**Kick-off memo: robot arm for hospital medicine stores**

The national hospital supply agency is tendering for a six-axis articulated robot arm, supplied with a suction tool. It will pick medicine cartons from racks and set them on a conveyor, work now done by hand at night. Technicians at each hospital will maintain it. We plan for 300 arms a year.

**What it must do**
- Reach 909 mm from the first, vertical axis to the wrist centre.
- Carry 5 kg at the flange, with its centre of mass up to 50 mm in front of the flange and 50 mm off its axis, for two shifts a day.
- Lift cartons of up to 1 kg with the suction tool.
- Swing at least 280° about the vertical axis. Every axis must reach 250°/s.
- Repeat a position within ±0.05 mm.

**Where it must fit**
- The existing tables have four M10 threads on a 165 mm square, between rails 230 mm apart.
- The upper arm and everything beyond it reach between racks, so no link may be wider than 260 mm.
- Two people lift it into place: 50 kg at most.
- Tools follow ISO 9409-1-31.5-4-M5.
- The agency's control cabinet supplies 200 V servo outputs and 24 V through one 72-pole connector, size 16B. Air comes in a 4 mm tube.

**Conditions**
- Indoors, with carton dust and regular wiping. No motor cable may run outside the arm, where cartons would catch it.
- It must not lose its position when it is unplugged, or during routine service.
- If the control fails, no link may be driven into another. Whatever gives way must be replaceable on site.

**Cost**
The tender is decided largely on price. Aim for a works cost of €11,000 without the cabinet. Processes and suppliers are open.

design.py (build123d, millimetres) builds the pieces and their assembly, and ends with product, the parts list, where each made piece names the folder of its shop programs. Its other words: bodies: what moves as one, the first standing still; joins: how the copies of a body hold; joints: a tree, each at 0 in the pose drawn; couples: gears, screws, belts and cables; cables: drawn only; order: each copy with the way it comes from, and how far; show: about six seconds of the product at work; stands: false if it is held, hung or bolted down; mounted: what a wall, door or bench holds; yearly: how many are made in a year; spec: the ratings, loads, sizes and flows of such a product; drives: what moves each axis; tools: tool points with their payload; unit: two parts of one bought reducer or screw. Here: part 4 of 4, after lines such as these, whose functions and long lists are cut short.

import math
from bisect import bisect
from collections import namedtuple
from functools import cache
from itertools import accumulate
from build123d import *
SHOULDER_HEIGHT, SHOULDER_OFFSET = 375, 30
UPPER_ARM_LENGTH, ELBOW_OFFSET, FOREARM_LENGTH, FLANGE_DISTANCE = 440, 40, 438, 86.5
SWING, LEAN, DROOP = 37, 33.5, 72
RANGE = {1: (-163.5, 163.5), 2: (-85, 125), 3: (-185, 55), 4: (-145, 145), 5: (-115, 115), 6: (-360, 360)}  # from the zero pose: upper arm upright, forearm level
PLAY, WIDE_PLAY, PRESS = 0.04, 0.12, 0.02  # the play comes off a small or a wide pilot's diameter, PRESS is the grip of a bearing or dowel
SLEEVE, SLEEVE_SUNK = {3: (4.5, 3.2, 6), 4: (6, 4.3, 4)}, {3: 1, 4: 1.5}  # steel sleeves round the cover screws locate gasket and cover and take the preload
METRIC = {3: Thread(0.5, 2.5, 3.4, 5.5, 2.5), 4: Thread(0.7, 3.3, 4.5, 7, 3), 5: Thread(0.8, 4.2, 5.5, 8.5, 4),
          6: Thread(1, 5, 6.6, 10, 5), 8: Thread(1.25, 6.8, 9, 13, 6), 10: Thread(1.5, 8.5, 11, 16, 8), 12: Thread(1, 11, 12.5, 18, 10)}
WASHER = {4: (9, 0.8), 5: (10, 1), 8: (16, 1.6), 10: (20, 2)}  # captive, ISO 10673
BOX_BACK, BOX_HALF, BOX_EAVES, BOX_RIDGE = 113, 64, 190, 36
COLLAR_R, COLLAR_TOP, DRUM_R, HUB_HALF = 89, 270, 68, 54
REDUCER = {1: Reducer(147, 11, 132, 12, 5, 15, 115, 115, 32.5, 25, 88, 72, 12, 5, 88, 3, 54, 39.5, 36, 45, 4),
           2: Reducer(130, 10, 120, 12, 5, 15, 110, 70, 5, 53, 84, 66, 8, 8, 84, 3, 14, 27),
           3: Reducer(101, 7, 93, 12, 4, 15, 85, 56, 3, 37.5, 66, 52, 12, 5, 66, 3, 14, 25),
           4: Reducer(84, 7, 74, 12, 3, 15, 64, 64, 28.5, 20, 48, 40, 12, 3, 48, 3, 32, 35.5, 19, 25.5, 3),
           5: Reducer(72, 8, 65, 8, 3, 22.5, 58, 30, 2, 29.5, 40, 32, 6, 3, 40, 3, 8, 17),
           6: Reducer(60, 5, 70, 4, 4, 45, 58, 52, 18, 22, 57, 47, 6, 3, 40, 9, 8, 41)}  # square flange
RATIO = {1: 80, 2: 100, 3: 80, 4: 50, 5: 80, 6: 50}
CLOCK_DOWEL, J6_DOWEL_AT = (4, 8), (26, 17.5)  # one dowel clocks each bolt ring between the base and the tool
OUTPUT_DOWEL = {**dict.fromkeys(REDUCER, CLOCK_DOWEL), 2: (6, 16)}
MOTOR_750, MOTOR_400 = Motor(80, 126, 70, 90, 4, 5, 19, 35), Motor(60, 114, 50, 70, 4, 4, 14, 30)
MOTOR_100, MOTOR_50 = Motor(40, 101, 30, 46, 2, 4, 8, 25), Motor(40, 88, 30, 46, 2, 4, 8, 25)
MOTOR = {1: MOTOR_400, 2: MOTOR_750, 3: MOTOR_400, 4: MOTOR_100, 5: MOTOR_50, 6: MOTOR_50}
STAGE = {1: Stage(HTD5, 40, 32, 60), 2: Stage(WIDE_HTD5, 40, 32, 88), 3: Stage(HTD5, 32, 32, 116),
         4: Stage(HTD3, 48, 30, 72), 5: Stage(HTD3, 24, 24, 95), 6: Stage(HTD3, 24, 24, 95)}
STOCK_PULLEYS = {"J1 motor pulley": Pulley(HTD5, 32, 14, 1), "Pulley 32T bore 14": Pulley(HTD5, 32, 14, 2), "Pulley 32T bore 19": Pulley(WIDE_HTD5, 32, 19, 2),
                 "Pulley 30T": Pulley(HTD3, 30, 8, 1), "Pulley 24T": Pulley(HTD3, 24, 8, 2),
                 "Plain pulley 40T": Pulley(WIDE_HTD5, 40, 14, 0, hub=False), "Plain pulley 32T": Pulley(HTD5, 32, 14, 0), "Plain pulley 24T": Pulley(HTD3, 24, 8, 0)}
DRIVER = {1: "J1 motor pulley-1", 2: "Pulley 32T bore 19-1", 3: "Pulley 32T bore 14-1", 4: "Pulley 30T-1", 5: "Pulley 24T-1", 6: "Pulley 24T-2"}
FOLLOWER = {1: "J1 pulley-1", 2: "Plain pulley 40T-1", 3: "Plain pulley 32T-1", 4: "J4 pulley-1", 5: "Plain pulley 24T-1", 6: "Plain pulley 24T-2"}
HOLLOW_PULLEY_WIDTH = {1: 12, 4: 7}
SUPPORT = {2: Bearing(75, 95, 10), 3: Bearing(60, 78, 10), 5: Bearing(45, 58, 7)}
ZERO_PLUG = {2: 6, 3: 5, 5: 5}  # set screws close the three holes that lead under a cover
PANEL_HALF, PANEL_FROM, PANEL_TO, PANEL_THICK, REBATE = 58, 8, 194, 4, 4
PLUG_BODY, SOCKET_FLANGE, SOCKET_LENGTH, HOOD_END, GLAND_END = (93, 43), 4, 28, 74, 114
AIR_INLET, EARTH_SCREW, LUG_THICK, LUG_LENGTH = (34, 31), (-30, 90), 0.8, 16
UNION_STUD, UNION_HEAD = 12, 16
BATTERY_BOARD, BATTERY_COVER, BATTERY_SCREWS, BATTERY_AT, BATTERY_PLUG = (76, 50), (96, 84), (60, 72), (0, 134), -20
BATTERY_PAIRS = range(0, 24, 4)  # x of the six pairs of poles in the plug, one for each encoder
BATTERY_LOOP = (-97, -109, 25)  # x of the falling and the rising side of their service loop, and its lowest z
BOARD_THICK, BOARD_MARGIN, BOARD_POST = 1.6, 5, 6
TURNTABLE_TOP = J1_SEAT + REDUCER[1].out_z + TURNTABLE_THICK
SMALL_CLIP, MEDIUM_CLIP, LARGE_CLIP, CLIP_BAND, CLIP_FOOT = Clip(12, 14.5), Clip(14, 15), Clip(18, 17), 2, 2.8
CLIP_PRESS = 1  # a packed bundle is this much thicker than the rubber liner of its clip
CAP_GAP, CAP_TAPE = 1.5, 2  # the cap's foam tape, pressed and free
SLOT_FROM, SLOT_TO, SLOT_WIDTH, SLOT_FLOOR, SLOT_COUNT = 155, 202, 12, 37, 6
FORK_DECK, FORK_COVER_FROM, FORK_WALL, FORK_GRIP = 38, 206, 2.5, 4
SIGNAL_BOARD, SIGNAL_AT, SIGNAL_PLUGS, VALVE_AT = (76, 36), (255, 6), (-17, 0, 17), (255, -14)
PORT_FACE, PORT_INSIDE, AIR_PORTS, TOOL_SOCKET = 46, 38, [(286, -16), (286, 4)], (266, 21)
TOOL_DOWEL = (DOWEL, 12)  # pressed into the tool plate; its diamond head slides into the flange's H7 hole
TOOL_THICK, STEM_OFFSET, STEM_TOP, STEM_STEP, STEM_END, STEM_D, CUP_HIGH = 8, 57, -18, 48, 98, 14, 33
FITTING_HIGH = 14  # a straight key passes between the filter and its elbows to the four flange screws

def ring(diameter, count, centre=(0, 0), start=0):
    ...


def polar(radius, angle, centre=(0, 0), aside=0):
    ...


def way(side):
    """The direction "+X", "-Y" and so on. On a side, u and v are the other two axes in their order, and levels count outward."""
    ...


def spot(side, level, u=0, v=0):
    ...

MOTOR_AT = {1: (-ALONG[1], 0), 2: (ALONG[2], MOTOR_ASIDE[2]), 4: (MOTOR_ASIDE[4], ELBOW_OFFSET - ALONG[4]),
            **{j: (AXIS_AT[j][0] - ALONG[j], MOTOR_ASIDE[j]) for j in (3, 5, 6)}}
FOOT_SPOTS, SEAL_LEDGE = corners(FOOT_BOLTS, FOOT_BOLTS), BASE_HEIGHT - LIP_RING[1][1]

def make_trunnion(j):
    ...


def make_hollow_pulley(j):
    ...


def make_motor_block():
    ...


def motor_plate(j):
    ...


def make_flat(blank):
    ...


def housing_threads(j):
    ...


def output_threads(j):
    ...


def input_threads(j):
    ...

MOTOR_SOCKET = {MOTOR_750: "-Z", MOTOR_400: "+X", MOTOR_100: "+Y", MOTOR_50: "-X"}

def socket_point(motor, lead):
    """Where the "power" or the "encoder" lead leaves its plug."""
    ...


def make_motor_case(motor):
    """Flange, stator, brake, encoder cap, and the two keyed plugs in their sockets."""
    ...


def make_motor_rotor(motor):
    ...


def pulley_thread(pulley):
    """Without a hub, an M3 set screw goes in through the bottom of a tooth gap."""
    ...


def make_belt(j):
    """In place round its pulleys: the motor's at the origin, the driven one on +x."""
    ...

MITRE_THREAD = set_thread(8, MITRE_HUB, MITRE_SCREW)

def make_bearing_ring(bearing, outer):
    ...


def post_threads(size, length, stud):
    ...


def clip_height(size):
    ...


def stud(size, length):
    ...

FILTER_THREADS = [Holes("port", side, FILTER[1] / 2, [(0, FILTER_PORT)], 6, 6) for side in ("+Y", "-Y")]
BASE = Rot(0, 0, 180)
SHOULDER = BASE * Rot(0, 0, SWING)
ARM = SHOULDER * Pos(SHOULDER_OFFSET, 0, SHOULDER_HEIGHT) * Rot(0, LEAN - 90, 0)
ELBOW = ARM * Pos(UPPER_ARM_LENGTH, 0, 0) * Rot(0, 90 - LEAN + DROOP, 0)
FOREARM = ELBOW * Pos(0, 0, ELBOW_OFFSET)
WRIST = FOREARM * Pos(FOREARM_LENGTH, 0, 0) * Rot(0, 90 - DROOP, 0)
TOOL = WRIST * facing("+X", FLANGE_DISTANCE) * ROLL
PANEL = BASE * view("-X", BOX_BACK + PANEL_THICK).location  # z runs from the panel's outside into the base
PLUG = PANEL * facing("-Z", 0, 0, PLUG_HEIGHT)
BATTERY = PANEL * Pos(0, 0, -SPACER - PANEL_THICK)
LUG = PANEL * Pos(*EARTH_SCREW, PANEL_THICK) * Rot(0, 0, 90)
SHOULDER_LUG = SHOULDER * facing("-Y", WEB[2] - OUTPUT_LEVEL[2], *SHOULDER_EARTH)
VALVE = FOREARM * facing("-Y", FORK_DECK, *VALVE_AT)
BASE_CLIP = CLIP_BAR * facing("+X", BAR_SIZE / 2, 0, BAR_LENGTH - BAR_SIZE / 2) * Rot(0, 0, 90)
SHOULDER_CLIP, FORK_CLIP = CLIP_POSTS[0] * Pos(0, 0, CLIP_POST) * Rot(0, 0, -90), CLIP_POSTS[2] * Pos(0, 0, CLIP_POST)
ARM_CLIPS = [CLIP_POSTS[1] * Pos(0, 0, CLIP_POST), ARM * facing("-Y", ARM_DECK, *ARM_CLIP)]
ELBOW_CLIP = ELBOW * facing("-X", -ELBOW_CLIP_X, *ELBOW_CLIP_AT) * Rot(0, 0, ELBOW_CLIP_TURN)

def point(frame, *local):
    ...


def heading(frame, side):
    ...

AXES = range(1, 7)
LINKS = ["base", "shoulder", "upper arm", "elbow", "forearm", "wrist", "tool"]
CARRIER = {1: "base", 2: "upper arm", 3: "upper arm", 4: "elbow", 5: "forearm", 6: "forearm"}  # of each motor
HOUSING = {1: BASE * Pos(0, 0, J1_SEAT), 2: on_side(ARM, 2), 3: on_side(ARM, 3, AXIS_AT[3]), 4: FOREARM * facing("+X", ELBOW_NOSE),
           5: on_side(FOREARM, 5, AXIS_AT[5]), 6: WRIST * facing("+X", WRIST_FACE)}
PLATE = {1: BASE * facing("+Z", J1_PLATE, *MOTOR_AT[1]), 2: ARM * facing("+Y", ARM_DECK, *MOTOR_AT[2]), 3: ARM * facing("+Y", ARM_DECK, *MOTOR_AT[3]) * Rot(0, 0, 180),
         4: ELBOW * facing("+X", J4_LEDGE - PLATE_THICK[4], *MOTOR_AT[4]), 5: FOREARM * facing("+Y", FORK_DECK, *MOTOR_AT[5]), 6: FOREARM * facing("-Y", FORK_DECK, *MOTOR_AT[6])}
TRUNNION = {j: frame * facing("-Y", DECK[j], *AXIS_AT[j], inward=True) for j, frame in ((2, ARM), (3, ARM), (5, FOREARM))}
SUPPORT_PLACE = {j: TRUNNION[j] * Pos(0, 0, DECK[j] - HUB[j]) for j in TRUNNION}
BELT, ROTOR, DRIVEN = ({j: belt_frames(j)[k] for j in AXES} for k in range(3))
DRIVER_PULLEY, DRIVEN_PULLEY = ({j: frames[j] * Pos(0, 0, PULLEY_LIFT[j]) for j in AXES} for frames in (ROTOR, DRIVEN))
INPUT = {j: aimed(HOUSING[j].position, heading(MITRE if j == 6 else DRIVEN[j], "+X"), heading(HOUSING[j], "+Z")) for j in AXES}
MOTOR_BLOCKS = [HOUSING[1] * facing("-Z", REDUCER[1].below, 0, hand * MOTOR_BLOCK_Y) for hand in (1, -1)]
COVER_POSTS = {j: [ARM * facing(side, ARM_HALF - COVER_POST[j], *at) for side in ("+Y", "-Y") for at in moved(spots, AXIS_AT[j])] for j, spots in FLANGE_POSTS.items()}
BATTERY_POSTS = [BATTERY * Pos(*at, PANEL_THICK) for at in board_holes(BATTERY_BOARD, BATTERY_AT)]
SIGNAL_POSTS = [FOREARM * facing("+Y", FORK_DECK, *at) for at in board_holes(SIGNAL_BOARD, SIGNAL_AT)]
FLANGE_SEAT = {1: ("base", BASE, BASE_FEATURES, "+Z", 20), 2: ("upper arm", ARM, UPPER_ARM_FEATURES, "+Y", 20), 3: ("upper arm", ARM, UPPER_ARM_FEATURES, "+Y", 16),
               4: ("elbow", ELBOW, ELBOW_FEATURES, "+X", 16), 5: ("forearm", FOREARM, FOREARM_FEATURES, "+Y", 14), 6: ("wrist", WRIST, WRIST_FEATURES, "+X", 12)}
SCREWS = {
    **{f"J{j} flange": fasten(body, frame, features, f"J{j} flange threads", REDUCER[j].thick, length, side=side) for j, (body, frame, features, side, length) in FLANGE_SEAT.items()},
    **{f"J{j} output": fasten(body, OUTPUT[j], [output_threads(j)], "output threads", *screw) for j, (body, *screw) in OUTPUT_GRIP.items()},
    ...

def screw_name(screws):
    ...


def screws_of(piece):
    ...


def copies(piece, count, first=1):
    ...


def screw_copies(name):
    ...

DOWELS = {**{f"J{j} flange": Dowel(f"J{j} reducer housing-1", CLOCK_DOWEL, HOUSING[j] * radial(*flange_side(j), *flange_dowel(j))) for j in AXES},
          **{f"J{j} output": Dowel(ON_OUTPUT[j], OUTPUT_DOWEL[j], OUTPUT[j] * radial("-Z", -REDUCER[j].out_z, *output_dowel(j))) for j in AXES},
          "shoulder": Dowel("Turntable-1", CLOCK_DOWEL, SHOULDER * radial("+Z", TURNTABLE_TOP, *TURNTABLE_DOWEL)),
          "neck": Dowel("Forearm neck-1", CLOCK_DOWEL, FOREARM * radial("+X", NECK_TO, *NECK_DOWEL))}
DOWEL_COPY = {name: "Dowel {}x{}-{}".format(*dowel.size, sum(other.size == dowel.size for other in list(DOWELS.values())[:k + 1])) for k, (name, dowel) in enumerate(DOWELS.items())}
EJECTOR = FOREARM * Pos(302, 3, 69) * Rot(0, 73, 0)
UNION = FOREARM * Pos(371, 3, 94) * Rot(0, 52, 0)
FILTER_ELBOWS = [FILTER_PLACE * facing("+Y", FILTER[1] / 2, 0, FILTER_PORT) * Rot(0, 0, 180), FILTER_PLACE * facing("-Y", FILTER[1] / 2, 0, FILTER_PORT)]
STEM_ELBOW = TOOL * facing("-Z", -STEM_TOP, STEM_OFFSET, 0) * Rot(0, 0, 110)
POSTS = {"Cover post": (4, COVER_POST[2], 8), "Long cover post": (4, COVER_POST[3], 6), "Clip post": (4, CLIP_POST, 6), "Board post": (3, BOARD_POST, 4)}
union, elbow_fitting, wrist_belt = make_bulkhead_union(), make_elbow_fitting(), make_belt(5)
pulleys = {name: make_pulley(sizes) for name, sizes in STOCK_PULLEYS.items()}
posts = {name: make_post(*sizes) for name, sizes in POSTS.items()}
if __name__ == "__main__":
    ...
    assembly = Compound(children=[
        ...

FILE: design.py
        *[ROTOR[j] * make_motor_rotor(MOTOR_400) for j in (1, 3)],  # Servo 400 W rotor
        PLATE[4] * make_motor_case(MOTOR_100),  # Servo 100 W case-1
        ROTOR[4] * make_motor_rotor(MOTOR_100),  # Servo 100 W rotor-1
        *[PLATE[j] * make_motor_case(MOTOR_50) for j in (5, 6)],  # Servo 50 W case
        *[ROTOR[j] * make_motor_rotor(MOTOR_50) for j in (5, 6)],  # Servo 50 W rotor
        PLATE[1] * make_flat(motor_plate(1)),  # J1 motor plate-1
        BELT[1] * make_belt(1),  # J1 belt-1
        PLATE[2] * make_flat(motor_plate(2)),  # J2 motor plate-1
        BELT[2] * make_belt(2),  # J2 belt-1
        PLATE[3] * make_flat(motor_plate(3)),  # J3 motor plate-1
        BELT[3] * make_belt(3),  # J3 belt-1
        PLATE[4] * make_flat(motor_plate(4)),  # J4 motor plate-1
        BELT[4] * make_belt(4),  # J4 belt-1
        *[PLATE[j] * make_flat(motor_plate(5)) for j in (5, 6)],  # Wrist motor plate
        *[BELT[j] * wrist_belt for j in (5, 6)],  # Wrist belt
        INPUT[1] * Pos(0, 0, -REDUCER[1].reach) * make_hollow_pulley(1),  # J1 pulley-1
        INPUT[4] * Pos(0, 0, -REDUCER[4].reach) * make_hollow_pulley(4),  # J4 pulley-1
        DRIVER_PULLEY[1] * pulleys["J1 motor pulley"],  # J1 motor pulley-1
        DRIVER_PULLEY[3] * pulleys["Pulley 32T bore 14"],  # Pulley 32T bore 14-1
        DRIVER_PULLEY[2] * pulleys["Pulley 32T bore 19"],  # Pulley 32T bore 19-1
        DRIVER_PULLEY[4] * pulleys["Pulley 30T"],  # Pulley 30T-1
        *[DRIVER_PULLEY[j] * pulleys["Pulley 24T"] for j in (5, 6)],  # Pulley 24T
        DRIVEN_PULLEY[2] * pulleys["Plain pulley 40T"],  # Plain pulley 40T-1
        DRIVEN_PULLEY[3] * pulleys["Plain pulley 32T"],  # Plain pulley 32T-1

        *[DRIVEN_PULLEY[j] * pulleys["Plain pulley 24T"] for j in (5, 6)],  # Plain pulley 24T
        TRUNNION[2] * make_trunnion(2),  # J2 trunnion-1
        SUPPORT_PLACE[2] * make_bearing_ring(SUPPORT[2], True),  # J2 bearing outer-1
        SUPPORT_PLACE[2] * make_bearing_ring(SUPPORT[2], False),  # J2 bearing inner-1
        TRUNNION[3] * make_trunnion(3),  # J3 trunnion-1
        SUPPORT_PLACE[3] * make_bearing_ring(SUPPORT[3], True),  # J3 bearing outer-1
        SUPPORT_PLACE[3] * make_bearing_ring(SUPPORT[3], False),  # J3 bearing inner-1
        TRUNNION[5] * make_trunnion(5),  # J5 trunnion-1
        SUPPORT_PLACE[5] * make_bearing_ring(SUPPORT[5], True),  # J5 bearing outer-1
        SUPPORT_PLACE[5] * make_bearing_ring(SUPPORT[5], False),  # J5 bearing inner-1
        *[place * make_motor_block() for place in MOTOR_BLOCKS],  # Motor block
        *[place * posts["Cover post"] for place in COVER_POSTS[2]],  # Cover post
        *[place * posts["Long cover post"] for place in COVER_POSTS[3]],  # Long cover post
        *[place * posts["Board post"] for place in BATTERY_POSTS + SIGNAL_POSTS],  # Board post
        *screws_of("Button screw M3x6"),  # Button screw M3x6
        *screws_of("Button screw M3x10"),  # Button screw M3x10
        *screws_of("Button screw M4x6"),  # Button screw M4x6
        *screws_of("Button screw M4x8"),  # Button screw M4x8
        *screws_of("Button screw M4x16"),  # Button screw M4x16
        *screws_of("Button screw M4x25"),  # Button screw M4x25
        *screws_of("Cap screw M3x6"),  # Cap screw M3x6
        *screws_of("Cap screw M3x8"),  # Cap screw M3x8
        *screws_of("Cap screw M3x10"),  # Cap screw M3x10
        *screws_of("Cap screw M3x12"),  # Cap screw M3x12
        *screws_of("Cap screw M3x14"),  # Cap screw M3x14
        *screws_of("Cap screw M3x16"),  # Cap screw M3x16
        *screws_of("Cap screw M3x20"),  # Cap screw M3x20
        *screws_of("Cap screw M3x40"),  # Cap screw M3x40
        *screws_of("Cap screw M4x8"),  # Cap screw M4x8
        *screws_of("Cap screw M4x10"),  # Cap screw M4x10
        *screws_of("Cap screw M4x12"),  # Cap screw M4x12
        *screws_of("Cap screw M4x14"),  # Cap screw M4x14
        *screws_of("Cap screw M4x16"),  # Cap screw M4x16
        *screws_of("Cap screw M4x20"),  # Cap screw M4x20
        *screws_of("Cap screw M5x10"),  # Cap screw M5x10
        *screws_of("Cap screw M5x14"),  # Cap screw M5x14
        *screws_of("Cap screw M5x20"),  # Cap screw M5x20
        *screws_of("Cap screw M6x30"),  # Cap screw M6x30
        *screws_of("Sems screw M4x10"),  # Sems screw M4x10
        *screws_of("Sems screw M5x16"),  # Sems screw M5x16
        *screws_of("Sems screw M8x12"),  # Sems screw M8x12
        *screws_of("Sems screw M8x25"),  # Sems screw M8x25
        *screws_of("Set screw M3x4"),  # Set screw M3x4
        *screws_of("Set screw M4x6"),  # Set screw M4x6
        *screws_of("Set screw M5x5"),  # Set screw M5x5
        *screws_of("Set screw M6x6"),  # Set screw M6x6
    ])


# ---------------------------------------------------------------- harness
def xyz(vector):
    return [round(v, 6) for v in vector]


def via(body, frame, *places):
    return [(body, point(frame, *place)) for place in places]


def cable(d, finish, corners):
    """A cable through (body, point) corners, each rounded as widely as its neighbours allow."""
    points = [p for _, p in corners]
    runs = [b - a for a, b in zip(points, points[1:])]
    ways = [run.normalized() for run in runs]
    bends = [0, *(math.tan(math.radians(a.get_angle(b)) / 2) + 1e-6 for a, b in zip(ways, ways[1:])), 0]
    through = [(corners[0][0], points[0], ways[0])]
    for k in range(1, len(points) - 1):
        back = bends[k] * min(10 * d, *(0.96 * runs[i].length / (bends[i] + bends[i + 1]) for i in (k - 1, k)))
        if back < 2:
            through.append((corners[k][0], points[k], (ways[k - 1] + ways[k]).normalized()))
        else:
            through += [(corners[k][0], points[k] - ways[k - 1] * back, ways[k - 1]), (corners[k][0], points[k] + ways[k] * back, ways[k])]
    through.append((corners[-1][0], points[-1], ways[-1]))
    return {"d": d, "finish": finish, "through": [[body, xyz(p), xyz(w)] for body, p, w in through]}


SOCKET_BACK = -BOX_BACK - PANEL_THICK
LOOP_CENTRE, LOOP_FLARE = (16, 26), 1.6  # the leads turn round this point on each side of the base, and spread outward on the way to it


def in_clip(body, place, size, *along):
    return via(body, place, *((x, -size.leg, clip_height(size)) for x in along))


# The harness is made and tested on the bench, and drawn in from the base before any clip is fitted: one plug after the other, and the air tube last.
# Its leads are no jacketed cables but loose, fine-stranded ETFE cores in greased braided sleeves, so that each core winds gently round a joint's axis:
#   power: three phases and earth of 0.75 mm2 (J1 to J3) or 0.25 mm2 (J4 to J6), and two brake cores of 0.25 mm2
#   encoder: three twisted pairs of 0.1 mm2 (5 V, data, battery) under a screen of their own
#   signal: twelve cores of 0.14 mm2; earth: one of 1.5 mm2
LEAD = {"air": 4, "signal": 4, "J6 encoder": 4.5, "J6 power": 4.5, "J5 encoder": 4.5, "J5 power": 4.5, "J4 encoder": 4.5, "J4 power": 4.5,
        "J3 power": 6, "J3 encoder": 4.5, "J2 encoder": 4.5, "J2 power": 6, "earth": 2.2, "J1 encoder": 4.5, "J1 power": 6}
POLES = {"J1 encoder": (33, 48), "J4 encoder": (33, 55), "J5 encoder": (33, 62), "J4 power": (38.5, 48), "J5 power": (38.5, 55), "signal": (38.5, 62), "J6 power": (38.5, 68),
         "J3 encoder": (-33, 48), "J2 encoder": (-33, 55), "J6 encoder": (-33, 62), "J1 power": (-38.5, 48), "J3 power": (-38.5, 55), "J2 power": (-38.5, 62), "earth": (-38.5, 68)}


def packed(clip, count, middle, start=0):
    """Where the first leads lie in a tight bundle: a few in the middle, where the air tube is not pinched, and the others side by side round them."""
    names = list(LEAD)[:count]
    sizes = [LEAD[name] for name in names[middle:]]
    around = [polar((clip.bore + CLIP_PRESS - d) / 2, start + 360 * (end - d / 2) / sum(sizes)) for d, end in zip(sizes, accumulate(sizes))]
    return dict(zip(names, ring(4.8 * (middle > 1), middle, start=start + 20) + around))


# Each link up to the forearm has its clip, so that each stretch of the bundle takes the twist of one joint only, and no plug takes any.
# Each stretch is clipped with 2 % of slack; the outer cores take up 0.6 % at most as they wind to either end of a joint.
STRETCHES = [
    (packed(LARGE_CLIP, 13, 3), [*in_clip("base", BASE_CLIP, LARGE_CLIP, 4), *via("shoulder", SHOULDER, (0, 0, TURNTABLE_TOP)), *in_clip("shoulder", SHOULDER_CLIP, LARGE_CLIP, 20, -2, -28),
                                 *via("shoulder", SHOULDER, (SHOULDER_OFFSET, -HUB_HALF, SHOULDER_HEIGHT)), *via("upper arm", ARM, (0, -95, 0)),
                                 *in_clip("upper arm", ARM_CLIPS[0], LARGE_CLIP, -17, 10)]),
    (packed(MEDIUM_CLIP, 8, 1, -60), [*via("upper arm", ARM, (160, -95, 10)), *in_clip("upper arm", ARM_CLIPS[1], MEDIUM_CLIP, -8, 8),
                                 *via("upper arm", ARM, (375, -91, 2), (UPPER_ARM_LENGTH, -91, 0)), *in_clip("elbow", ELBOW_CLIP, MEDIUM_CLIP, 30, -3)]),
    (packed(SMALL_CLIP, 6, 1, -110), [*in_clip("elbow", ELBOW_CLIP, MEDIUM_CLIP, -32), *via("elbow", ELBOW, (45, 0, ELBOW_OFFSET)), *via("forearm", FOREARM, (175, 0, 0)),
                                      *in_clip("forearm", FORK_CLIP, SMALL_CLIP, -14, 7)])]
TRUNK = [(places, body, p) for places, bends in STRETCHES for body, p in bends]


def lane(name):
    """The corners of one lead, as far as it goes with the bundle."""
    ways = [(b[2] - a[2]).normalized() for a, b in zip(TRUNK, TRUNK[1:])]
    across, found = [heading(BASE, "+X"), heading(BASE, "+Y")], []
    for (places, body, p), before, after in zip(TRUNK, ways[:1] + ways, ways + ways[-1:]):
        mitred = [v - before * (v.dot(before + after) / before.dot(before + after)) for v in across]
        across = [v - after * v.dot(after) for v in mitred]
        if name in places:
            found.append((body, p + mitred[0] * places[name][0] + mitred[1] * places[name][1]))
    return found


def from_socket(name):
    """From the base's socket past the J1 motor, round a service loop that lets the panel come out with its leads on, and on with the bundle."""
    (y, z), places = POLES[name], TRUNK[0][0]
    front, back = LOOP_CENTRE[0] + abs(y), math.copysign(2 * LOOP_CENTRE[1], y) - y
    start = via("base", BASE, (SOCKET_BACK, y, z), (BATTERY_JOINS, y, z), (MOTOR_AT[1][0], y, z), (front, LOOP_FLARE * y, z))
    return start + (via("base", BASE, (front, back, z), (*places[name], z + 8)) + lane(name) if name in places else [])


def motor_lead(j, lead, straight, *bends):
    """bends: corners on the link that carries the motor, which both leads take side by side."""
    end, other = (socket_point(MOTOR[j], which) for which in (lead, "power" if lead == "encoder" else "encoder"))
    aside = (point(PLATE[j], end) - point(PLATE[j], other)) / 2
    return cable(LEAD[f"J{j} {lead}"], "black rubber" if lead == "power" else "dark grey rubber", from_socket(f"J{j} {lead}")
                 + [(body, p + aside) for body, p in bends] + via(CARRIER[j], PLATE[j], end + way(MOTOR_SOCKET[MOTOR[j]]) * straight, end))


def battery_pair(j, x):
    """Two cores from the battery board's plug, which enter the encoder lead's sleeve behind the socket and run in it to the motor.
    On the way they hang in a loop, so that the cover comes out with its cells still connected."""
    (y, z), (down, up, bottom), aside = POLES[f"J{j} encoder"], BATTERY_LOOP, x - max(BATTERY_PAIRS) / 2
    pair = cable(1.5, "red plastic", via("base", BATTERY * Pos(*BATTERY_AT, PANEL_THICK + BOARD_POST), (x, BATTERY_PLUG, 6), (x, BATTERY_PLUG, 15))
                 + via("base", BASE, (down, aside, bottom), (up, aside, bottom), (up, aside, z), (-104, y, z), (BATTERY_JOINS, y, z)))
    return {**pair, "through": pair["through"] + MOTOR_LEADS[j, "encoder"]["through"][2:]}


PLUG_END, VALVE_FACE, BATTERY_JOINS = FORK_DECK + BOARD_POST - 5, 24 - FORK_DECK, -92
# Rails, all from the controller cabinet through the base's plug, whose two-channel stop circuit cuts the amplifiers and the brake outputs;
# each amplifier guards its motor against overload, and holds its current to what the reducer's peak torque allows:
#   motor power, 200 V three-phase from one amplifier each, rated and at most: J1 2.6 and 7.7 A, J2 4.4 and 9.1 A, J3 2.6 and 5 A, J4 1.1 and 2.1 A, J5 and J6 0.6 and 1.7 A
#   brakes, 24 V 0.4 A each from the cabinet's brake outputs; encoders, 5 V 0.15 A each from their amplifiers, and 3.6 V straight from the battery board
#   tool, 24 V 1 A to the signal board, which fuses it and serves the valve and the tool socket
# The socket's 72 poles are ten for each motor and twelve for the signal lead; its earth contact serves the panel and the shoulder, which has no motor.
# A power lead earths the link that carries its motor. The second valve and its port are spare.
HARNESS_PLUG, VALVE_PLUG, TOOL_PLUG = (SIGNAL_AT[0] - x for x in SIGNAL_PLUGS)
BRANCHES = {1: [80], 2: [36], 3: [25, *via("upper arm", ARM, (125, -97, -8), (175, -90, -6))], 4: [26, *via("elbow", ELBOW, (-16, 1, 41))],
            5: [18, *via("forearm", FOREARM, (242, 0, 2), (264, -44, 15))], 6: [18, *via("forearm", FOREARM, (242, 4, -4), (264, 44, -20))]}
MOTOR_LEADS = {(j, lead): motor_lead(j, lead, *branch) for j, branch in BRANCHES.items() for lead in ("power", "encoder")}
AIR_LANE = TRUNK[0][0]["air"]
CABLES = [
    *MOTOR_LEADS.values(),
    *[battery_pair(j, x) for j, x in zip((3, 2, 6, 5, 4, 1), BATTERY_PAIRS)],
    cable(LEAD["earth"], "green plastic", from_socket("earth")[:-5] + via("shoulder", SHOULDER_LUG, (-10, -LUG_LENGTH - 16, 24), (0, -LUG_LENGTH - 12, 2.2), (0, -LUG_LENGTH, 2.2))),
    cable(LEAD["signal"], "grey plastic", from_socket("signal") + via("forearm", FOREARM, (HARNESS_PLUG, 6, SIGNAL_AT[1]), (HARNESS_PLUG, PLUG_END, SIGNAL_AT[1]))),
    cable(3, "grey plastic", via("forearm", FOREARM, (TOOL_PLUG, PLUG_END, SIGNAL_AT[1]), (TOOL_PLUG, TOOL_SOCKET[1], SIGNAL_AT[1]), (*TOOL_SOCKET, 18), (*TOOL_SOCKET, PORT_FACE - 10))),
    *[cable(1.5, colour, via("forearm", FOREARM * Pos(VALVE_PLUG, 0, dz), (0, PLUG_END, -3), (0, 27, -3), (11, 0, VALVE_AT[1]), (11, VALVE_FACE, VALVE_AT[1])))
      for colour, dz in (("red plastic", -2), ("black plastic", 0), ("white plastic", 2))],
    cable(3, "green plastic", via("base", PANEL, (28, 60, 0), (28, 60, 14), (20, EARTH_SCREW[1], 8)) + via("base", LUG, (0, -LUG_LENGTH - 12, 2.2), (0, -LUG_LENGTH, 2.2))),
    cable(4, "blue plastic", via("base", BASE, (SOCKET_BACK + UNION_STUD, *AIR_INLET), (28, AIR_INLET[0] + 6, 42), (34, AIR_LANE[1], 42), (*AIR_LANE, 44)) + lane("air")
          + via("forearm", FOREARM, (252, 6, VALVE_AT[1]), (252, VALVE_FACE, VALVE_AT[1]))),
    *[cable(4, "blue plastic", via("forearm", FOREARM, (VALVE_AT[0] + 20, -19, z), (x0, -19, z), (x, y, 20), (x, y, PORT_FACE - UNION_STUD)))
      for (x, y), x0, z in zip(AIR_PORTS, (293, 299), (-9, -19))],
    cable(4, "blue plastic", via("forearm", FOREARM, (*AIR_PORTS[0], PORT_FACE + UNION_HEAD), (*AIR_PORTS[0], 82), (262, -13, 140), (198, -8, 132), (208, -2, 72), (268, 3, 66))
          + via("forearm", EJECTOR, (0, 0, -6), (0, 0, 10))),
    cable(4, "blue plastic", via("forearm", EJECTOR, (0, 0, 44), (0, 0, 64)) + via("forearm", UNION, (0, 0, -3), (0, 0, 10))),
    cable(4, "orange plastic", via("forearm", UNION, (0, 0, 20), (0, 0, 50)) + via("forearm", FOREARM, (440, 8, 143)) + via("tool", TOOL, (-138, 18, -30), (-85, 20.5, 22))
          + via("tool", FILTER_ELBOWS[0], (16, 0, FITTING_HIGH))),
    cable(4, "clear", via("tool", FILTER_ELBOWS[1], (16, 0, FITTING_HIGH), (34, 0, FITTING_HIGH)) + via("tool", TOOL, (40, -50, 22))
          + via("tool", STEM_ELBOW, (52, 0, FITTING_HIGH), (16, 0, FITTING_HIGH))),
    cable(18, "dark grey rubber", via("base", PLUG, (0, 0, GLAND_END), (0, 0, GLAND_END + 34)) + via("base", BASE, (-302, 0, 8))),
    cable(4, "blue plastic", via("base", BASE, (SOCKET_BACK - UNION_HEAD, *AIR_INLET), (-215, *AIR_INLET), (-238, AIR_INLET[0], 3)))]


# ---------------------------------------------------------------- the product
def made(name, material, finish):
    return {name: {"folder": name.lower().replace(" ", "_"), "material": material, "finish": finish}}


def bought(name, material, finish, grams, *holes):
    threads = [{"male": h.kind == "male", "d": h.d, "pitch": METRIC[h.d].pitch, "from": xyz(spot(h.side, h.level, *at)), "to": xyz(spot(h.side, h.level - h.depth, *at))}
               for h in holes for at in h.spots]
    return {"bought": name, "material": material, "finish": finish, "grams": grams, **({"threads": threads} if threads else {})}


WHITE = "#f4f0ee paint"
# The A356 castings are solution treated, quenched and aged to T6 before they are machined
MADE = {("aluminium A356", WHITE): ["Base", "Shoulder", "Upper arm", "Left arm cover", "Right arm cover", "Elbow housing", "Forearm"],
        ("aluminium 6061-T6", WHITE): ["Forearm neck", "Wrist body"], ("aluminium 5052-H32", WHITE): ["Hatch"], ("ABS", WHITE): ["Elbow cap", "Fork cover"],
        ("aluminium 6061-T6", "aluminium"): ["Turntable", "J2 trunnion", "J3 trunnion", "J5 trunnion", "J1 pulley", "J4 pulley", "Tool plate", "Clip bar", "Motor block"],
        ("mild steel S235", "zinc steel"): ["Floor plate", "J2 motor plate", "J3 motor plate", "J4 motor plate", "Wrist motor plate"], ("aluminium 5052-H32", "aluminium"): ["J1 motor plate"],
        ("mild steel S235", "black paint"): ["Connector panel", "Battery cover"], ("mild steel S235", WHITE): ["Zero plate"],
        ("mild steel S235", "blackened steel"): ["Stop block"], ("steel C45", "blackened steel"): ["Cross shaft", "Bearing spacer"], ("PA6", "black plastic"): ["Buffer", "Elbow buffer", "J4 buffer", "Stop cushion"],
        ("stainless steel 303", "stainless steel"): ["Tool flange", "Cup stem"], ("acetal (POM)", "black plastic"): ["J1 cable tube", "J4 cable tube"],
        ("rubber NBR", "black rubber"): ["J1 lip ring", "J4 lip ring"], ("foam", "black rubber"): ["Panel gasket", "Hatch gasket", "Battery gasket", "Floor gasket"],
        ("foam", "light grey rubber"): ["Arm gasket", "Fork gasket"], ("FR4", "green plastic"): ["Battery board", "Signal board"], ("TPU", "black rubber"): ["Wrist buffer"]}
REDUCER_DATA = {1: ("hollow unit 32, 118 N m", 3400, 700, 260), 2: ("high-torque shaft unit 32, 178 N m", 1750, 1390, 210), 3: ("shaft unit 25, 63 N m", 770, 620, 130),  # grams of each part
                4: ("hollow unit 17, 16 N m", 810, 150, 95), 5: ("high-torque shaft unit 14, 10 N m, tilting moment 41 N m", 380, 150, 45),
                6: ("square high-torque shaft unit 14, 7 N m, tilting moment 41 N m", 350, 200, 60)}
SERVOS = {750: (2.39, 2450, 650), 400: (1.27, 1280, 320), 100: (0.32, 540, 110), 50: (0.16, 450, 80)}  # N m, grams of case and rotor
SERVO_COPY = {1: (400, 1), 2: (750, 1), 3: (400, 2), 4: (100, 1), 5: (50, 1), 6: (50, 2)}
BEARING_DATA = {2: (6815, 76, 66), 3: (6812, 55, 48), 5: (6809, 21, 18)}
# Each torque is the lesser of the reducer's and of motor x belt x reducer x 0.7; the speeds take 6000 rpm at most.
RATING = {1: (88, 265, 360), 2: (178, 433, 288), 3: (63, 137, 420), 4: (16, 34, 444), 5: (8.9, 26, 450), 6: (5.6, 16, 720)}  # N m rated and peak, degrees a second
JOINT = {1: (SHOULDER, "+Z", SWING), 2: (ARM, "+Y", LEAN), 3: (ELBOW, "+Y", DROOP - LEAN),
         4: (HOUSING[4], "+Z", 0), 5: (WRIST, "+Y", 90 - DROOP), 6: (HOUSING[6], "+Z", SWING - 90)}


def servo(j, part):
    return f"Servo {SERVO_COPY[j][0]} W {part}-{SERVO_COPY[j][1]}"


def own(j, piece):
    """The copy of a belt or motor plate, which J5 and J6 share."""
    return f"J{j} {piece}-1" if j < 5 else f"Wrist {piece}-{j - 4}"


def reducer(j):
    return [f"J{j} reducer {part}-1" for part in ("housing", "output", "input")]


def ones(*pieces):
    return [f"{piece}-1" for piece in pieces]


def screw_entry(kind, size, length):
    if kind != "Sems screw":
        return {"bought": {"Cap screw": "ISO4762", "Button screw": "ISO7380", "Set screw": "ISO4026"}[kind] + f" M{size}x{length}"}
    return bought(f"socket cap screw with captive hardened washer, ISO 10644 M{size}x{length}", "alloy steel", "zinc steel",
                  round(size ** 2 * (length + 2.5 * size) / 170, 1), stud(size, length - WASHER[size][1]))


PIECES = {
    **{name: entry for (material, finish), names in MADE.items() for piece in names for name, entry in made(piece, material, finish).items()},
    **{f"J{j} reducer {part}": bought(f"strain wave reducer with crossed roller bearing, {data[0]}, {RATIO[j]} to 1", "alloy steel", finish, grams, *holes)
       for j, data in REDUCER_DATA.items()
       for part, finish, grams, holes in zip(("housing", "output", "input"), ("blackened steel", "bright steel", "bright steel"), data[1:], (housing_threads(j), [output_threads(j)], input_threads(j)))},
    **{f"Servo {watts} W {part}": bought(f"AC servo motor 200 V {watts} W, {torque} N m, with 24 V brake and 17-bit absolute encoder", "steel", finish, grams)
       for watts, (torque, case, rotor) in SERVOS.items() for part, finish, grams in (("case", "black paint", case), ("rotor", "bright steel", rotor))},
    **{own(j, "belt")[:-2]: {**bought(f"timing belt round-tooth {belt.pitch} mm, {belt.width} wide, endless, {teeth * belt.pitch} long", "rubber", "black rubber",
                                      round(teeth * belt.pitch ** 2 * belt.width / 1350)), "flexible": True} for j, (belt, _, _, teeth) in STAGE.items()},
    **{name: bought(f"timing pulley HTD {p.belt.pitch}M, {p.teeth} teeth, {p.belt.width} mm belt, bore {p.bore}, {('no flanges', 'one flange', 'two flanges')[p.flanges]}" + ", no hub" * (not p.hub),
                    "aluminium 6061", "aluminium", grams, pulley_thread(p)) for (name, p), grams in zip(STOCK_PULLEYS.items(), (76, 78, 97, 16, 10, 144, 73, 9))},
    **{f"J{j} bearing {part}": bought(f"sealed ball bearing {number}-2RS, {SUPPORT[j].bore} x {SUPPORT[j].od} x {SUPPORT[j].width}", "bearing steel", "ground steel", grams)
       for j, (number, *weights) in BEARING_DATA.items() for part, grams in zip(("outer", "inner"), weights)},
    **{name: bought("male-female hexagon standoff M{} x {} + {}".format(*sizes), "steel", "zinc steel", grams, *post_threads(*sizes)) for (name, sizes), grams in zip(POSTS.items(), (3, 3.5, 4, 1))},
    **{screw_name(screws): screw_entry(*screws[:3]) for screws in SCREWS.values()},
    "Stem nut": {"bought": "ISO4035 M10"},
    **{name: bought(f"hardened locating dowel pin {d} x {length}, round shank m6, diamond head {d - PLAY:g}", "steel", "ground steel", grams)
       for name, (d, length), grams in (("Dowel", TOOL_DOWEL, 1.4), ("Dowel 4x8", CLOCK_DOWEL, 0.6), ("Dowel 6x16", OUTPUT_DOWEL[2], 2.7))},
    **{f"Shaft bearing {part}": bought("sealed ball bearing 688-2RS C3, 8 x 16 x 5", "bearing steel", "ground steel", grams) for part, grams in (("outer", 2.6), ("inner", 1.4))},
    **{f"Sleeve M{screw}": bought("plain spacer sleeve {} x {} x {}".format(*sizes), "steel", "zinc steel", 0.4) for screw, sizes in SLEEVE.items()},
    "Mitre shim": bought("shim ring DIN 988, 8 x 14 x 0.5", "steel", "bright steel", 0.4),
    "Mitre gear": bought("hardened mitre gear, module 1, 20 teeth, bore 8", "steel", "blackened steel", 18, MITRE_THREAD),
    "Foot bolt": bought("socket cap screw M10 with captive hardened washer, length to suit the table", "alloy steel", "zinc steel", 32),
    "Cap seal": bought(f"self-adhesive closed-cell foam tape, {CAP_TAPE} mm thick", "foam", "light grey rubber", 0.5),
    "Spacer": bought("plain spacer ring 6 x 3.2 x 2", "steel", "zinc steel", 0.3),
    "Earth lug": bought("toothed earth ring lug, 4.3 hole, for 2.5 mm2", "copper", "tin", 1.3),
    **{name: bought(f"P-clip {size.bore} mm, steel band with EPDM liner, M4 fixing", "steel", "black rubber", grams)
       for name, size, grams in (("Small clip", SMALL_CLIP, 6), ("Medium clip", MEDIUM_CLIP, 7), ("Large clip", LARGE_CLIP, 9))},
    "Base socket": bought("heavy-duty connector size 16B, 72 poles, 250 V 10 A, keyed and latched", "aluminium", "grey steel", 190),
    "Base plug": bought("heavy-duty connector size 16B, 72 poles, 250 V 10 A, keyed and latched", "aluminium", "grey steel", 380),
    "Bulkhead union": bought("push-in bulkhead union M12x1, 4 mm tube at both ends", "brass", "nickel", 16, stud(12, UNION_STUD)),
    "Elbow fitting": bought("miniature push-in elbow M6, 4 mm tube", "brass", "nickel", 7, stud(6, 5)),
    "Tool socket": bought("circular connector M12, 12 pins, low panel socket, 30 V 1.5 A", "brass", "dark grey plastic", 14, stud(12, 10)),
    "Valve": bought("manifold with two miniature 3/2 solenoid valves, the ejector's normally open and the spare one normally shut, push-in ports for 4 mm tube, 24 V 1 W", "aluminium", "grey plastic", 55),
    "Ejector": bought("in-line vacuum ejector, 4 mm tube", "pbt", "light grey plastic", 5),
    "Tube union": bought("push-in straight union, 4 mm tube", "pbt", "light grey plastic", 2),
    "Vacuum filter": bought("vacuum filter block, M6 ports", "pbt", "#e9e2cf plastic", 32, *FILTER_THREADS),
    "Suction cup": bought("bellows suction cup 33 mm, 2.5 folds, M6 male", "rubber NBR", "black rubber", 14, stud(6, 6))}

BODIES = {
    "base": [],
    "shoulder": ones("Shoulder", "Turntable", "J1 cable tube", "Zero plate", "J1 reducer output", "J2 reducer output", "J2 bearing outer", "Clip post") + ["Large clip-2", "Earth lug-2"],
    "upper arm": ones("Upper arm", "Left arm cover", "Right arm cover", "Hatch", "Hatch gasket", "J2 reducer housing", "J3 reducer housing", "J2 trunnion", "J3 trunnion",
                      "J2 bearing inner", "J3 bearing inner", "Medium clip") + ["Clip post-2", "Large clip-3"] + copies("Spacer", 4, 5) + copies("Cover post", 4) + copies("Long cover post", 2)
                 + copies("Buffer", 2) + copies("Elbow buffer", 2) + copies("Arm gasket", 2) + copies("Sleeve M4", 20),
    "elbow": ones("Elbow housing", "Elbow cap", "Cap seal", "J3 reducer output", "J3 bearing outer", "J4 reducer housing", "J4 buffer") + ["Medium clip-2"] + copies("Sleeve M3", 4, 17),
    "forearm": ones("Forearm", "Forearm neck", "J4 lip ring", "J4 cable tube", "J4 reducer output", "J5 reducer housing", "J5 trunnion", "J5 bearing inner", "Signal board", "Valve",
                    "Tool socket", "Ejector", "Tube union", "Small clip", "Wrist buffer") + copies("Fork cover", 2) + copies("Bulkhead union", 2, 2) + copies("Shaft bearing outer", 2)
               + copies("Board post", 4, 5) + copies("Fork gasket", 2) + copies("Sleeve M3", 16) + copies("Sleeve M4", 2, 21) + ["Clip post-3"],
    "wrist": ones("Wrist body", "J5 reducer output", "J5 bearing outer", "J6 reducer housing"),
    "tool": ones("J6 reducer output", "Tool flange", "Dowel", "Tool plate", "Cup stem", "Suction cup", "Vacuum filter") + copies("Stem nut", 2) + copies("Elbow fitting", 3),
    "cross shaft": ["Cross shaft-1", "Bearing spacer-1", "Mitre gear-1", FOLLOWER[6], *copies("Shaft bearing inner", 2)],
    **{f"J{j} input": [f"J{j} reducer input-1", *(["Mitre gear-2", "Mitre shim-1"] if j == 6 else [FOLLOWER[j]])] for j in AXES},
    **{f"J{j} rotor": [servo(j, "rotor"), DRIVER[j]] for j in AXES}}
for axis in AXES:
    BODIES[CARRIER[axis]] += [servo(axis, "case"), own(axis, "motor plate"), own(axis, "belt")]
for screw_set in SCREWS:
    BODIES[SCREWS[screw_set].body] += screw_copies(screw_set)
for members in BODIES.values():
    members += [DOWEL_COPY[name] for name, dowel in DOWELS.items() if dowel.host in members]


def hinge(name, on, moves, frame, side="+Z", **more):
    return {"name": name, "type": "hinge", "on": on, "moves": moves, "at": xyz(frame.position), "axis": xyz(heading(frame, side)), **more}


def put(names, frame=None, side="+Z", travel=40):
    return {"put": [names] if isinstance(names, str) else names, **({"from": xyz(heading(frame, side)), "travel": travel} if frame else {})}


def screw_in(name, travel=None):
    return put(screw_copies(name), SCREWS[name].places[0], travel=travel or SCREWS[name].length + 30)


def press_dowel(name):
    return put(DOWEL_COPY[name], DOWELS[name].place)


def group(name, *steps):
    return {"group": name, "steps": list(steps)}


def motor_steps(j, side, travel, *fittings):
    """The motor gets its plate and pulley on the bench, and goes in as one; the plate is drawn tight last.
    The belts of J1 and J4 are pushed onto the hollow pulley first, in plain view, and the motor's pulley enters the loop with its open end."""
    motor, belt = put(f"@J{j} motor", PLATE[j], side, travel), own(j, "belt")
    laid_on = {"put": [belt], "in_place": "wound"}  # the endless belt hangs on the motor's pulley and slides sideways onto the plain one
    return [group(f"J{j} motor", put([servo(j, "case"), servo(j, "rotor")]), put(own(j, "motor plate"), PLATE[j]), screw_in(f"J{j} motor", travel),
                  put(DRIVER[j], PLATE[j]), screw_in(f"J{j} driver"), *fittings),
            *([put(belt, PLATE[j], side, travel), motor] if j in HOLLOW_PULLEY_WIDTH else [motor, laid_on]),
            screw_in(f"J{j} plate", travel)]


def reducer_group(j):
    wheels, screws = (["Mitre shim-1", "Mitre gear-2"], "J6 gear") if j == 6 else ([FOLLOWER[j]], f"J{j} driven")
    return group(f"J{j} reducer", put(reducer(j)), press_dowel(f"J{j} flange"), *(put(wheel, HOUSING[j], "-Z") for wheel in wheels), screw_in(screws))


def fork_steps(j, *fittings):
    """The reducer comes through the left cheek; its output is screwed from the right, before the trunnion with its bearing closes that side."""
    return [reducer_group(j), put(f"@J{j} reducer", HOUSING[j], "-Z", 70), screw_in(f"J{j} flange"), screw_in(f"J{j} output", 130),
            group(f"J{j} support", put(f"J{j} trunnion-1"), put(ones(f"J{j} bearing outer", f"J{j} bearing inner"), TRUNNION[j]), *fittings),
            put(f"@J{j} support", TRUNNION[j], "-Z", 60), screw_in(f"J{j} trunnion")]


def shaft_bearing(k):
    """Pressed on by its inner ring, while the shaft stands on its collar."""
    return put([f"Shaft bearing outer-{k}", f"Shaft bearing inner-{k}"], FOREARM, "+Y")


def put_along(names, frame, *moves):
    return {**put(names), "path": [xyz(point(frame, *move) - frame.position) for move in moves]}


ORDER = [
    put("Base-1"), reducer_group(1), put("@J1 reducer", BASE, travel=80), screw_in("J1 flange"), put("J1 lip ring-1", BASE),
    group("turntable", put("Turntable-1"), press_dowel("J1 output"), press_dowel("shoulder")),
    put("@turntable", BASE), screw_in("J1 output"), put("J1 cable tube-1", BASE, travel=120), screw_in("J1 tube"),
    group("shoulder", put("Shoulder-1"), press_dowel("J2 output"), put("Zero plate-1", SHOULDER, "+Y"), screw_in("zero plate"), put("Clip post-1", SHOULDER, "-Y", 90)),
    put("@shoulder", BASE), screw_in("shoulder", 260), put("Stop block-1", BASE, travel=60), screw_in("stop"), put("Stop cushion-1", BASE), screw_in("cushion"),
    put(copies("Motor block", 2), BASE, "-Z", 190), screw_in("J1 blocks", 190),
    *motor_steps(1, "-Z", 180, put("Clip bar-1", BASE, "+X", 80), screw_in("clip bar")),
    group("upper arm", put("Upper arm-1"), put_along(copies("Buffer", 2), ARM, (0, 25, 0), (-170, 0, 0)), screw_in("J2 buffers"),
          put_along(copies("Elbow buffer", 2), ARM, (0, 25, 0), (170, 0, 0)), screw_in("J3 buffers")),
    put("@upper arm", ARM, "+X", 160), *fork_steps(2),
    group("elbow", put("Elbow housing-1"), press_dowel("J3 output")), put("@elbow", ARM, "+X", 200), *fork_steps(3),
    *motor_steps(2, "+Z", 150), *motor_steps(3, "+Z", 140),
    reducer_group(4), put("@J4 reducer", HOUSING[4], travel=60), screw_in("J4 flange"), put("J4 buffer-1", HOUSING[4]), screw_in("J4 buffer"), *motor_steps(4, "-Z", 140),
    group("neck", put("Forearm neck-1"), press_dowel("J4 output"), press_dowel("neck"), screw_in("J4 stop"), put("J4 lip ring-1", FOREARM, "-X")), put("@neck", FOREARM, "+X"), screw_in("J4 output"),
    put("J4 cable tube-1", FOREARM, "+X", 100), screw_in("J4 tube"), put("Forearm-1", FOREARM, "+X"),
    # The neck screws drop into their slots from the side, and are drawn up with a ball-end key.
    *[{"put": [copy], "path": [xyz(heading(FOREARM, "+X") * 22), xyz(point(FOREARM, 0, *at) - FOREARM.position)]} for copy, at in zip(screw_copies("neck"), ring(40, SLOT_COUNT))],
    put("Wrist buffer-1", FOREARM, "+X", 130), put(copies("Sleeve M4", 2, 21), FOREARM, "+X", 130), screw_in("J5 buffer", 130),
    group("wrist", put("Wrist body-1"), press_dowel("J5 output")), put("@wrist", FOREARM, "+X", 100),
    group("cross shaft", put("Cross shaft-1"), shaft_bearing(2), put("Bearing spacer-1", FOREARM, "+Y")),
    *fork_steps(5, put("@cross shaft", FOREARM, "-Y"), shaft_bearing(1),
                put("Mitre gear-1", FOREARM, "+Y"), screw_in("cross gear"), put(FOLLOWER[6], FOREARM, "-Y"), screw_in("J6 driven")),
    reducer_group(6), put("@J6 reducer", HOUSING[6], travel=50), screw_in("J6 flange"), screw_in("grease plug"),
    *motor_steps(5, "+Z", 110), *motor_steps(6, "+Z", 110),
    group("tool flange", put("Tool flange-1"), press_dowel("J6 output")), put("@tool flange", TOOL), screw_in("J6 output"),
    put("Clip post-2", ARM, "-Y"), put("Clip post-3", FOREARM, "-Y", 90), put("Bulkhead union-2", FOREARM), put("Bulkhead union-3", FOREARM), put("Tool socket-1", FOREARM),
    # The harness is drawn in now. Each clip is then spread, slipped over the bundle and screwed shut:
    # the forearm's through its right window, the shoulder's through the J2 trunnion, and the base's through the floor.
    put_along("Small clip-1", FOREARM, (30, 0, 0), (0, -90, 0)), screw_in("forearm clips", 90),
    put("Medium clip-2", ELBOW_CLIP, travel=60), screw_in("elbow clips", 60),
    put(["Large clip-3", "Medium clip-1"], ARM, "-Y"), screw_in("upper arm clips"),
    put("Earth lug-2", SHOULDER_LUG, travel=120), screw_in("shoulder earth", 120),  # it comes crimped to the harness, and is screwed on through the J2 trunnion
    put_along("Large clip-2", SHOULDER, (11, -3, 24), (0, -120, 0)), screw_in("shoulder clips", 120),
    put_along("Large clip-1", BASE, (30, 0, 0), (0, 0, -130)), screw_in("base clips", 60),

    put("Valve-1", VALVE), screw_in("valve"), put(copies("Board post", 4, 5), FOREARM, "+Y"), put("Signal board-1", FOREARM, "+Y"), screw_in("signal board"),
    group("panel", put("Connector panel-1"), put("Base socket-1", PLUG), screw_in("socket"), put("Bulkhead union-1", PLUG), put("Earth lug-1", PANEL), screw_in("base earth")),
    put("Panel gasket-1", PLUG), put("@panel", PLUG), screw_in("panel"),
    put("Floor gasket-1", BASE, "-Z"), put("Floor plate-1", BASE, "-Z"), screw_in("floor"),
    *[{"put": [copy], "path": [[0, 0, 40], xyz(point(BASE, *at, 0) * 2)]} for copy, at in zip(copies("Foot bolt", 4), FOOT_SPOTS)],
    put("Battery gasket-1", PLUG), put(copies("Spacer", 4), PLUG),
    group("battery", put("Battery cover-1"), put(copies("Board post", 4), PANEL), put("Battery board-1", PANEL), screw_in("battery board")),
    put("@battery", PLUG), screw_in("battery cover"),
    *[screw_in(f"J{j} zero plug") for j in ZERO_PLUG],  # once the axes are zeroed
    put("Hatch gasket-1", ARM, "-Z", 20), put(copies("Spacer", 4, 5), ARM, "-Z", 20), put("Hatch-1", ARM, "-Z", 20), screw_in("hatch", 20),
    group("cap", put("Elbow cap-1"), put("Cap seal-1", ELBOW, "+X")), put(copies("Sleeve M3", 4, 17), ELBOW, "-X"), put("@cap", ELBOW, "-X", 60), screw_in("cap", 60),
    *[step for k, (side, hand) in enumerate((("+Y", "Left"), ("-Y", "Right"))) for step in (
        put(copies("Cover post", 2, 1 + 2 * k) + [f"Long cover post-{k + 1}"] + copies("Sleeve M4", 10, 1 + 10 * k), ARM, side), put(f"Arm gasket-{k + 1}", ARM, side),
        put(f"{hand} arm cover-1", ARM, side), screw_in(f"arm cover {side}"), screw_in(f"arm cover posts {side}"),
        put(copies("Sleeve M3", 8, 1 + 8 * k), FOREARM, side), put(f"Fork gasket-{k + 1}", FOREARM, side), put(f"Fork cover-{k + 1}", FOREARM, side), screw_in(f"fork cover {side}"))],
    put("Base plug-1", PLUG),
    group("filter", put("Vacuum filter-1"), put("Elbow fitting-1", TOOL, "+Y"), put("Elbow fitting-2", TOOL, "-Y")),
    group("tool", put("Tool plate-1"), put("Dowel-1", TOOL, "-Z"), put("Cup stem-1", TOOL), put("Stem nut-1", TOOL, "-Z"), put("Stem nut-2", TOOL, "-Z"), put("Elbow fitting-3", TOOL, "-Z"), put("Suction cup-1", TOOL),
          put("@filter", TOOL), screw_in("filter")),
    put("@tool", TOOL), screw_in("tool", 60),
    put(["Ejector-1", "Tube union-1"], FOREARM)]  # both hang in the air line by their push-in collets and sway with it

product = {
    "name": "Six-axis industrial robot arm, 909 mm reach, with suction tool",
    "yearly": 300,
    "pieces": PIECES,
    "bodies": BODIES,
    "joins": [["J1 lip ring-1", "Base-1", "press"], ["J4 lip ring-1", "Forearm neck-1", "press"], ["Dowel-1", "Tool plate-1", "press"],
              *[[f"J{j} bearing inner-1", f"J{j} trunnion-1", "press"] for j in SUPPORT],
              *[[f"Shaft bearing inner-{k}", "Cross shaft-1", "press"] for k in (1, 2)],
              *[[DOWEL_COPY[name], dowel.host, "press"] for name, dowel in DOWELS.items()],
              ["Cap seal-1", "Elbow cap-1", "glue"]],
    "joints": [*[hinge(f"J{j}", LINKS[j - 1], LINKS[j], frame, side, range=[end - now for end in RANGE[j]]) for j, (frame, side, now) in JOINT.items()],
               *[hinge(f"J{j} input", FLANGE_SEAT[j][0], f"J{j} input", HOUSING[j]) for j in AXES],
               *[hinge(f"J{j} rotor", CARRIER[j], f"J{j} rotor", PLATE[j]) for j in AXES],
               hinge("cross shaft", "wrist", "cross shaft", DRIVEN[6])],  # its bearings are in the forearm's trunnion; it counts from the wrist, where its gear meshes
    "couples": [*[{"follows": f"J{j} input", "drive": f"J{j}", "ratio": RATIO[j] if j in (3, 5) else -RATIO[j], "between": reducer(j)[:0:-1], "unit": True} for j in AXES],
                {"follows": "cross shaft", "drive": "J6 input", "ratio": -1, "between": ["Mitre gear-1", "Mitre gear-2"]},
                *[{"follows": f"J{j} rotor", "drive": "cross shaft" if j == 6 else f"J{j} input", "between": [DRIVER[j], FOLLOWER[j]], "belt": own(j, "belt")} for j in AXES]],
    "drives": [{"joint": f"J{j}", "by": [servo(j, "case"), servo(j, "rotor")], "rated": rated, "peak": peak, "speed": speed, "brake": True, **({"with": "J5"} if j == 6 else {})}
               for j, (rated, peak, speed) in RATING.items()],
    "tools": [{"on": "Tool flange-1", "at": xyz(TOOL.position), "payload_kg": 5}],
    "cables": CABLES,
    "order": ORDER,
    "show": [{"move": {"J2": -16, "J3": -8, "J5": 24}, "seconds": 1},
             {"move": {"J1": -45, "J2": -24, "J3": -30, "J4": 70, "J5": 30, "J6": 90}, "seconds": 1.2},
             {"move": {"J1": -110, "J2": -10, "J3": -16, "J4": 0, "J5": 26, "J6": 180}, "seconds": 1.2},
             {"move": {"J2": 8, "J3": -20, "J5": 12}, "seconds": 0.7},
             {"move": {"J2": -14, "J3": -12, "J5": 26}, "seconds": 0.6},
             {"move": {"J1": 0, "J6": -180}, "seconds": 1.2},
             {"move": {"J2": 0, "J3": 0, "J5": 0, "J6": 0}, "seconds": 0.8}],
    "stands": False,
    "mounted": ["Base-1"],  # by the four M10 foot bolts
    "spec": {"grams": 45000,
             "flows": [{"of": "air", "bar": 0.8, "in": xyz(point(TOOL, STEM_OFFSET, 0, STEM_END + 10)), "out": xyz(point(STEM_ELBOW, 14, 0, FITTING_HIGH)), "bore": 2}],
             "mates": [["Tool flange-1", "PCD 31.5"], ["Base-1", "holes 165"]]}}
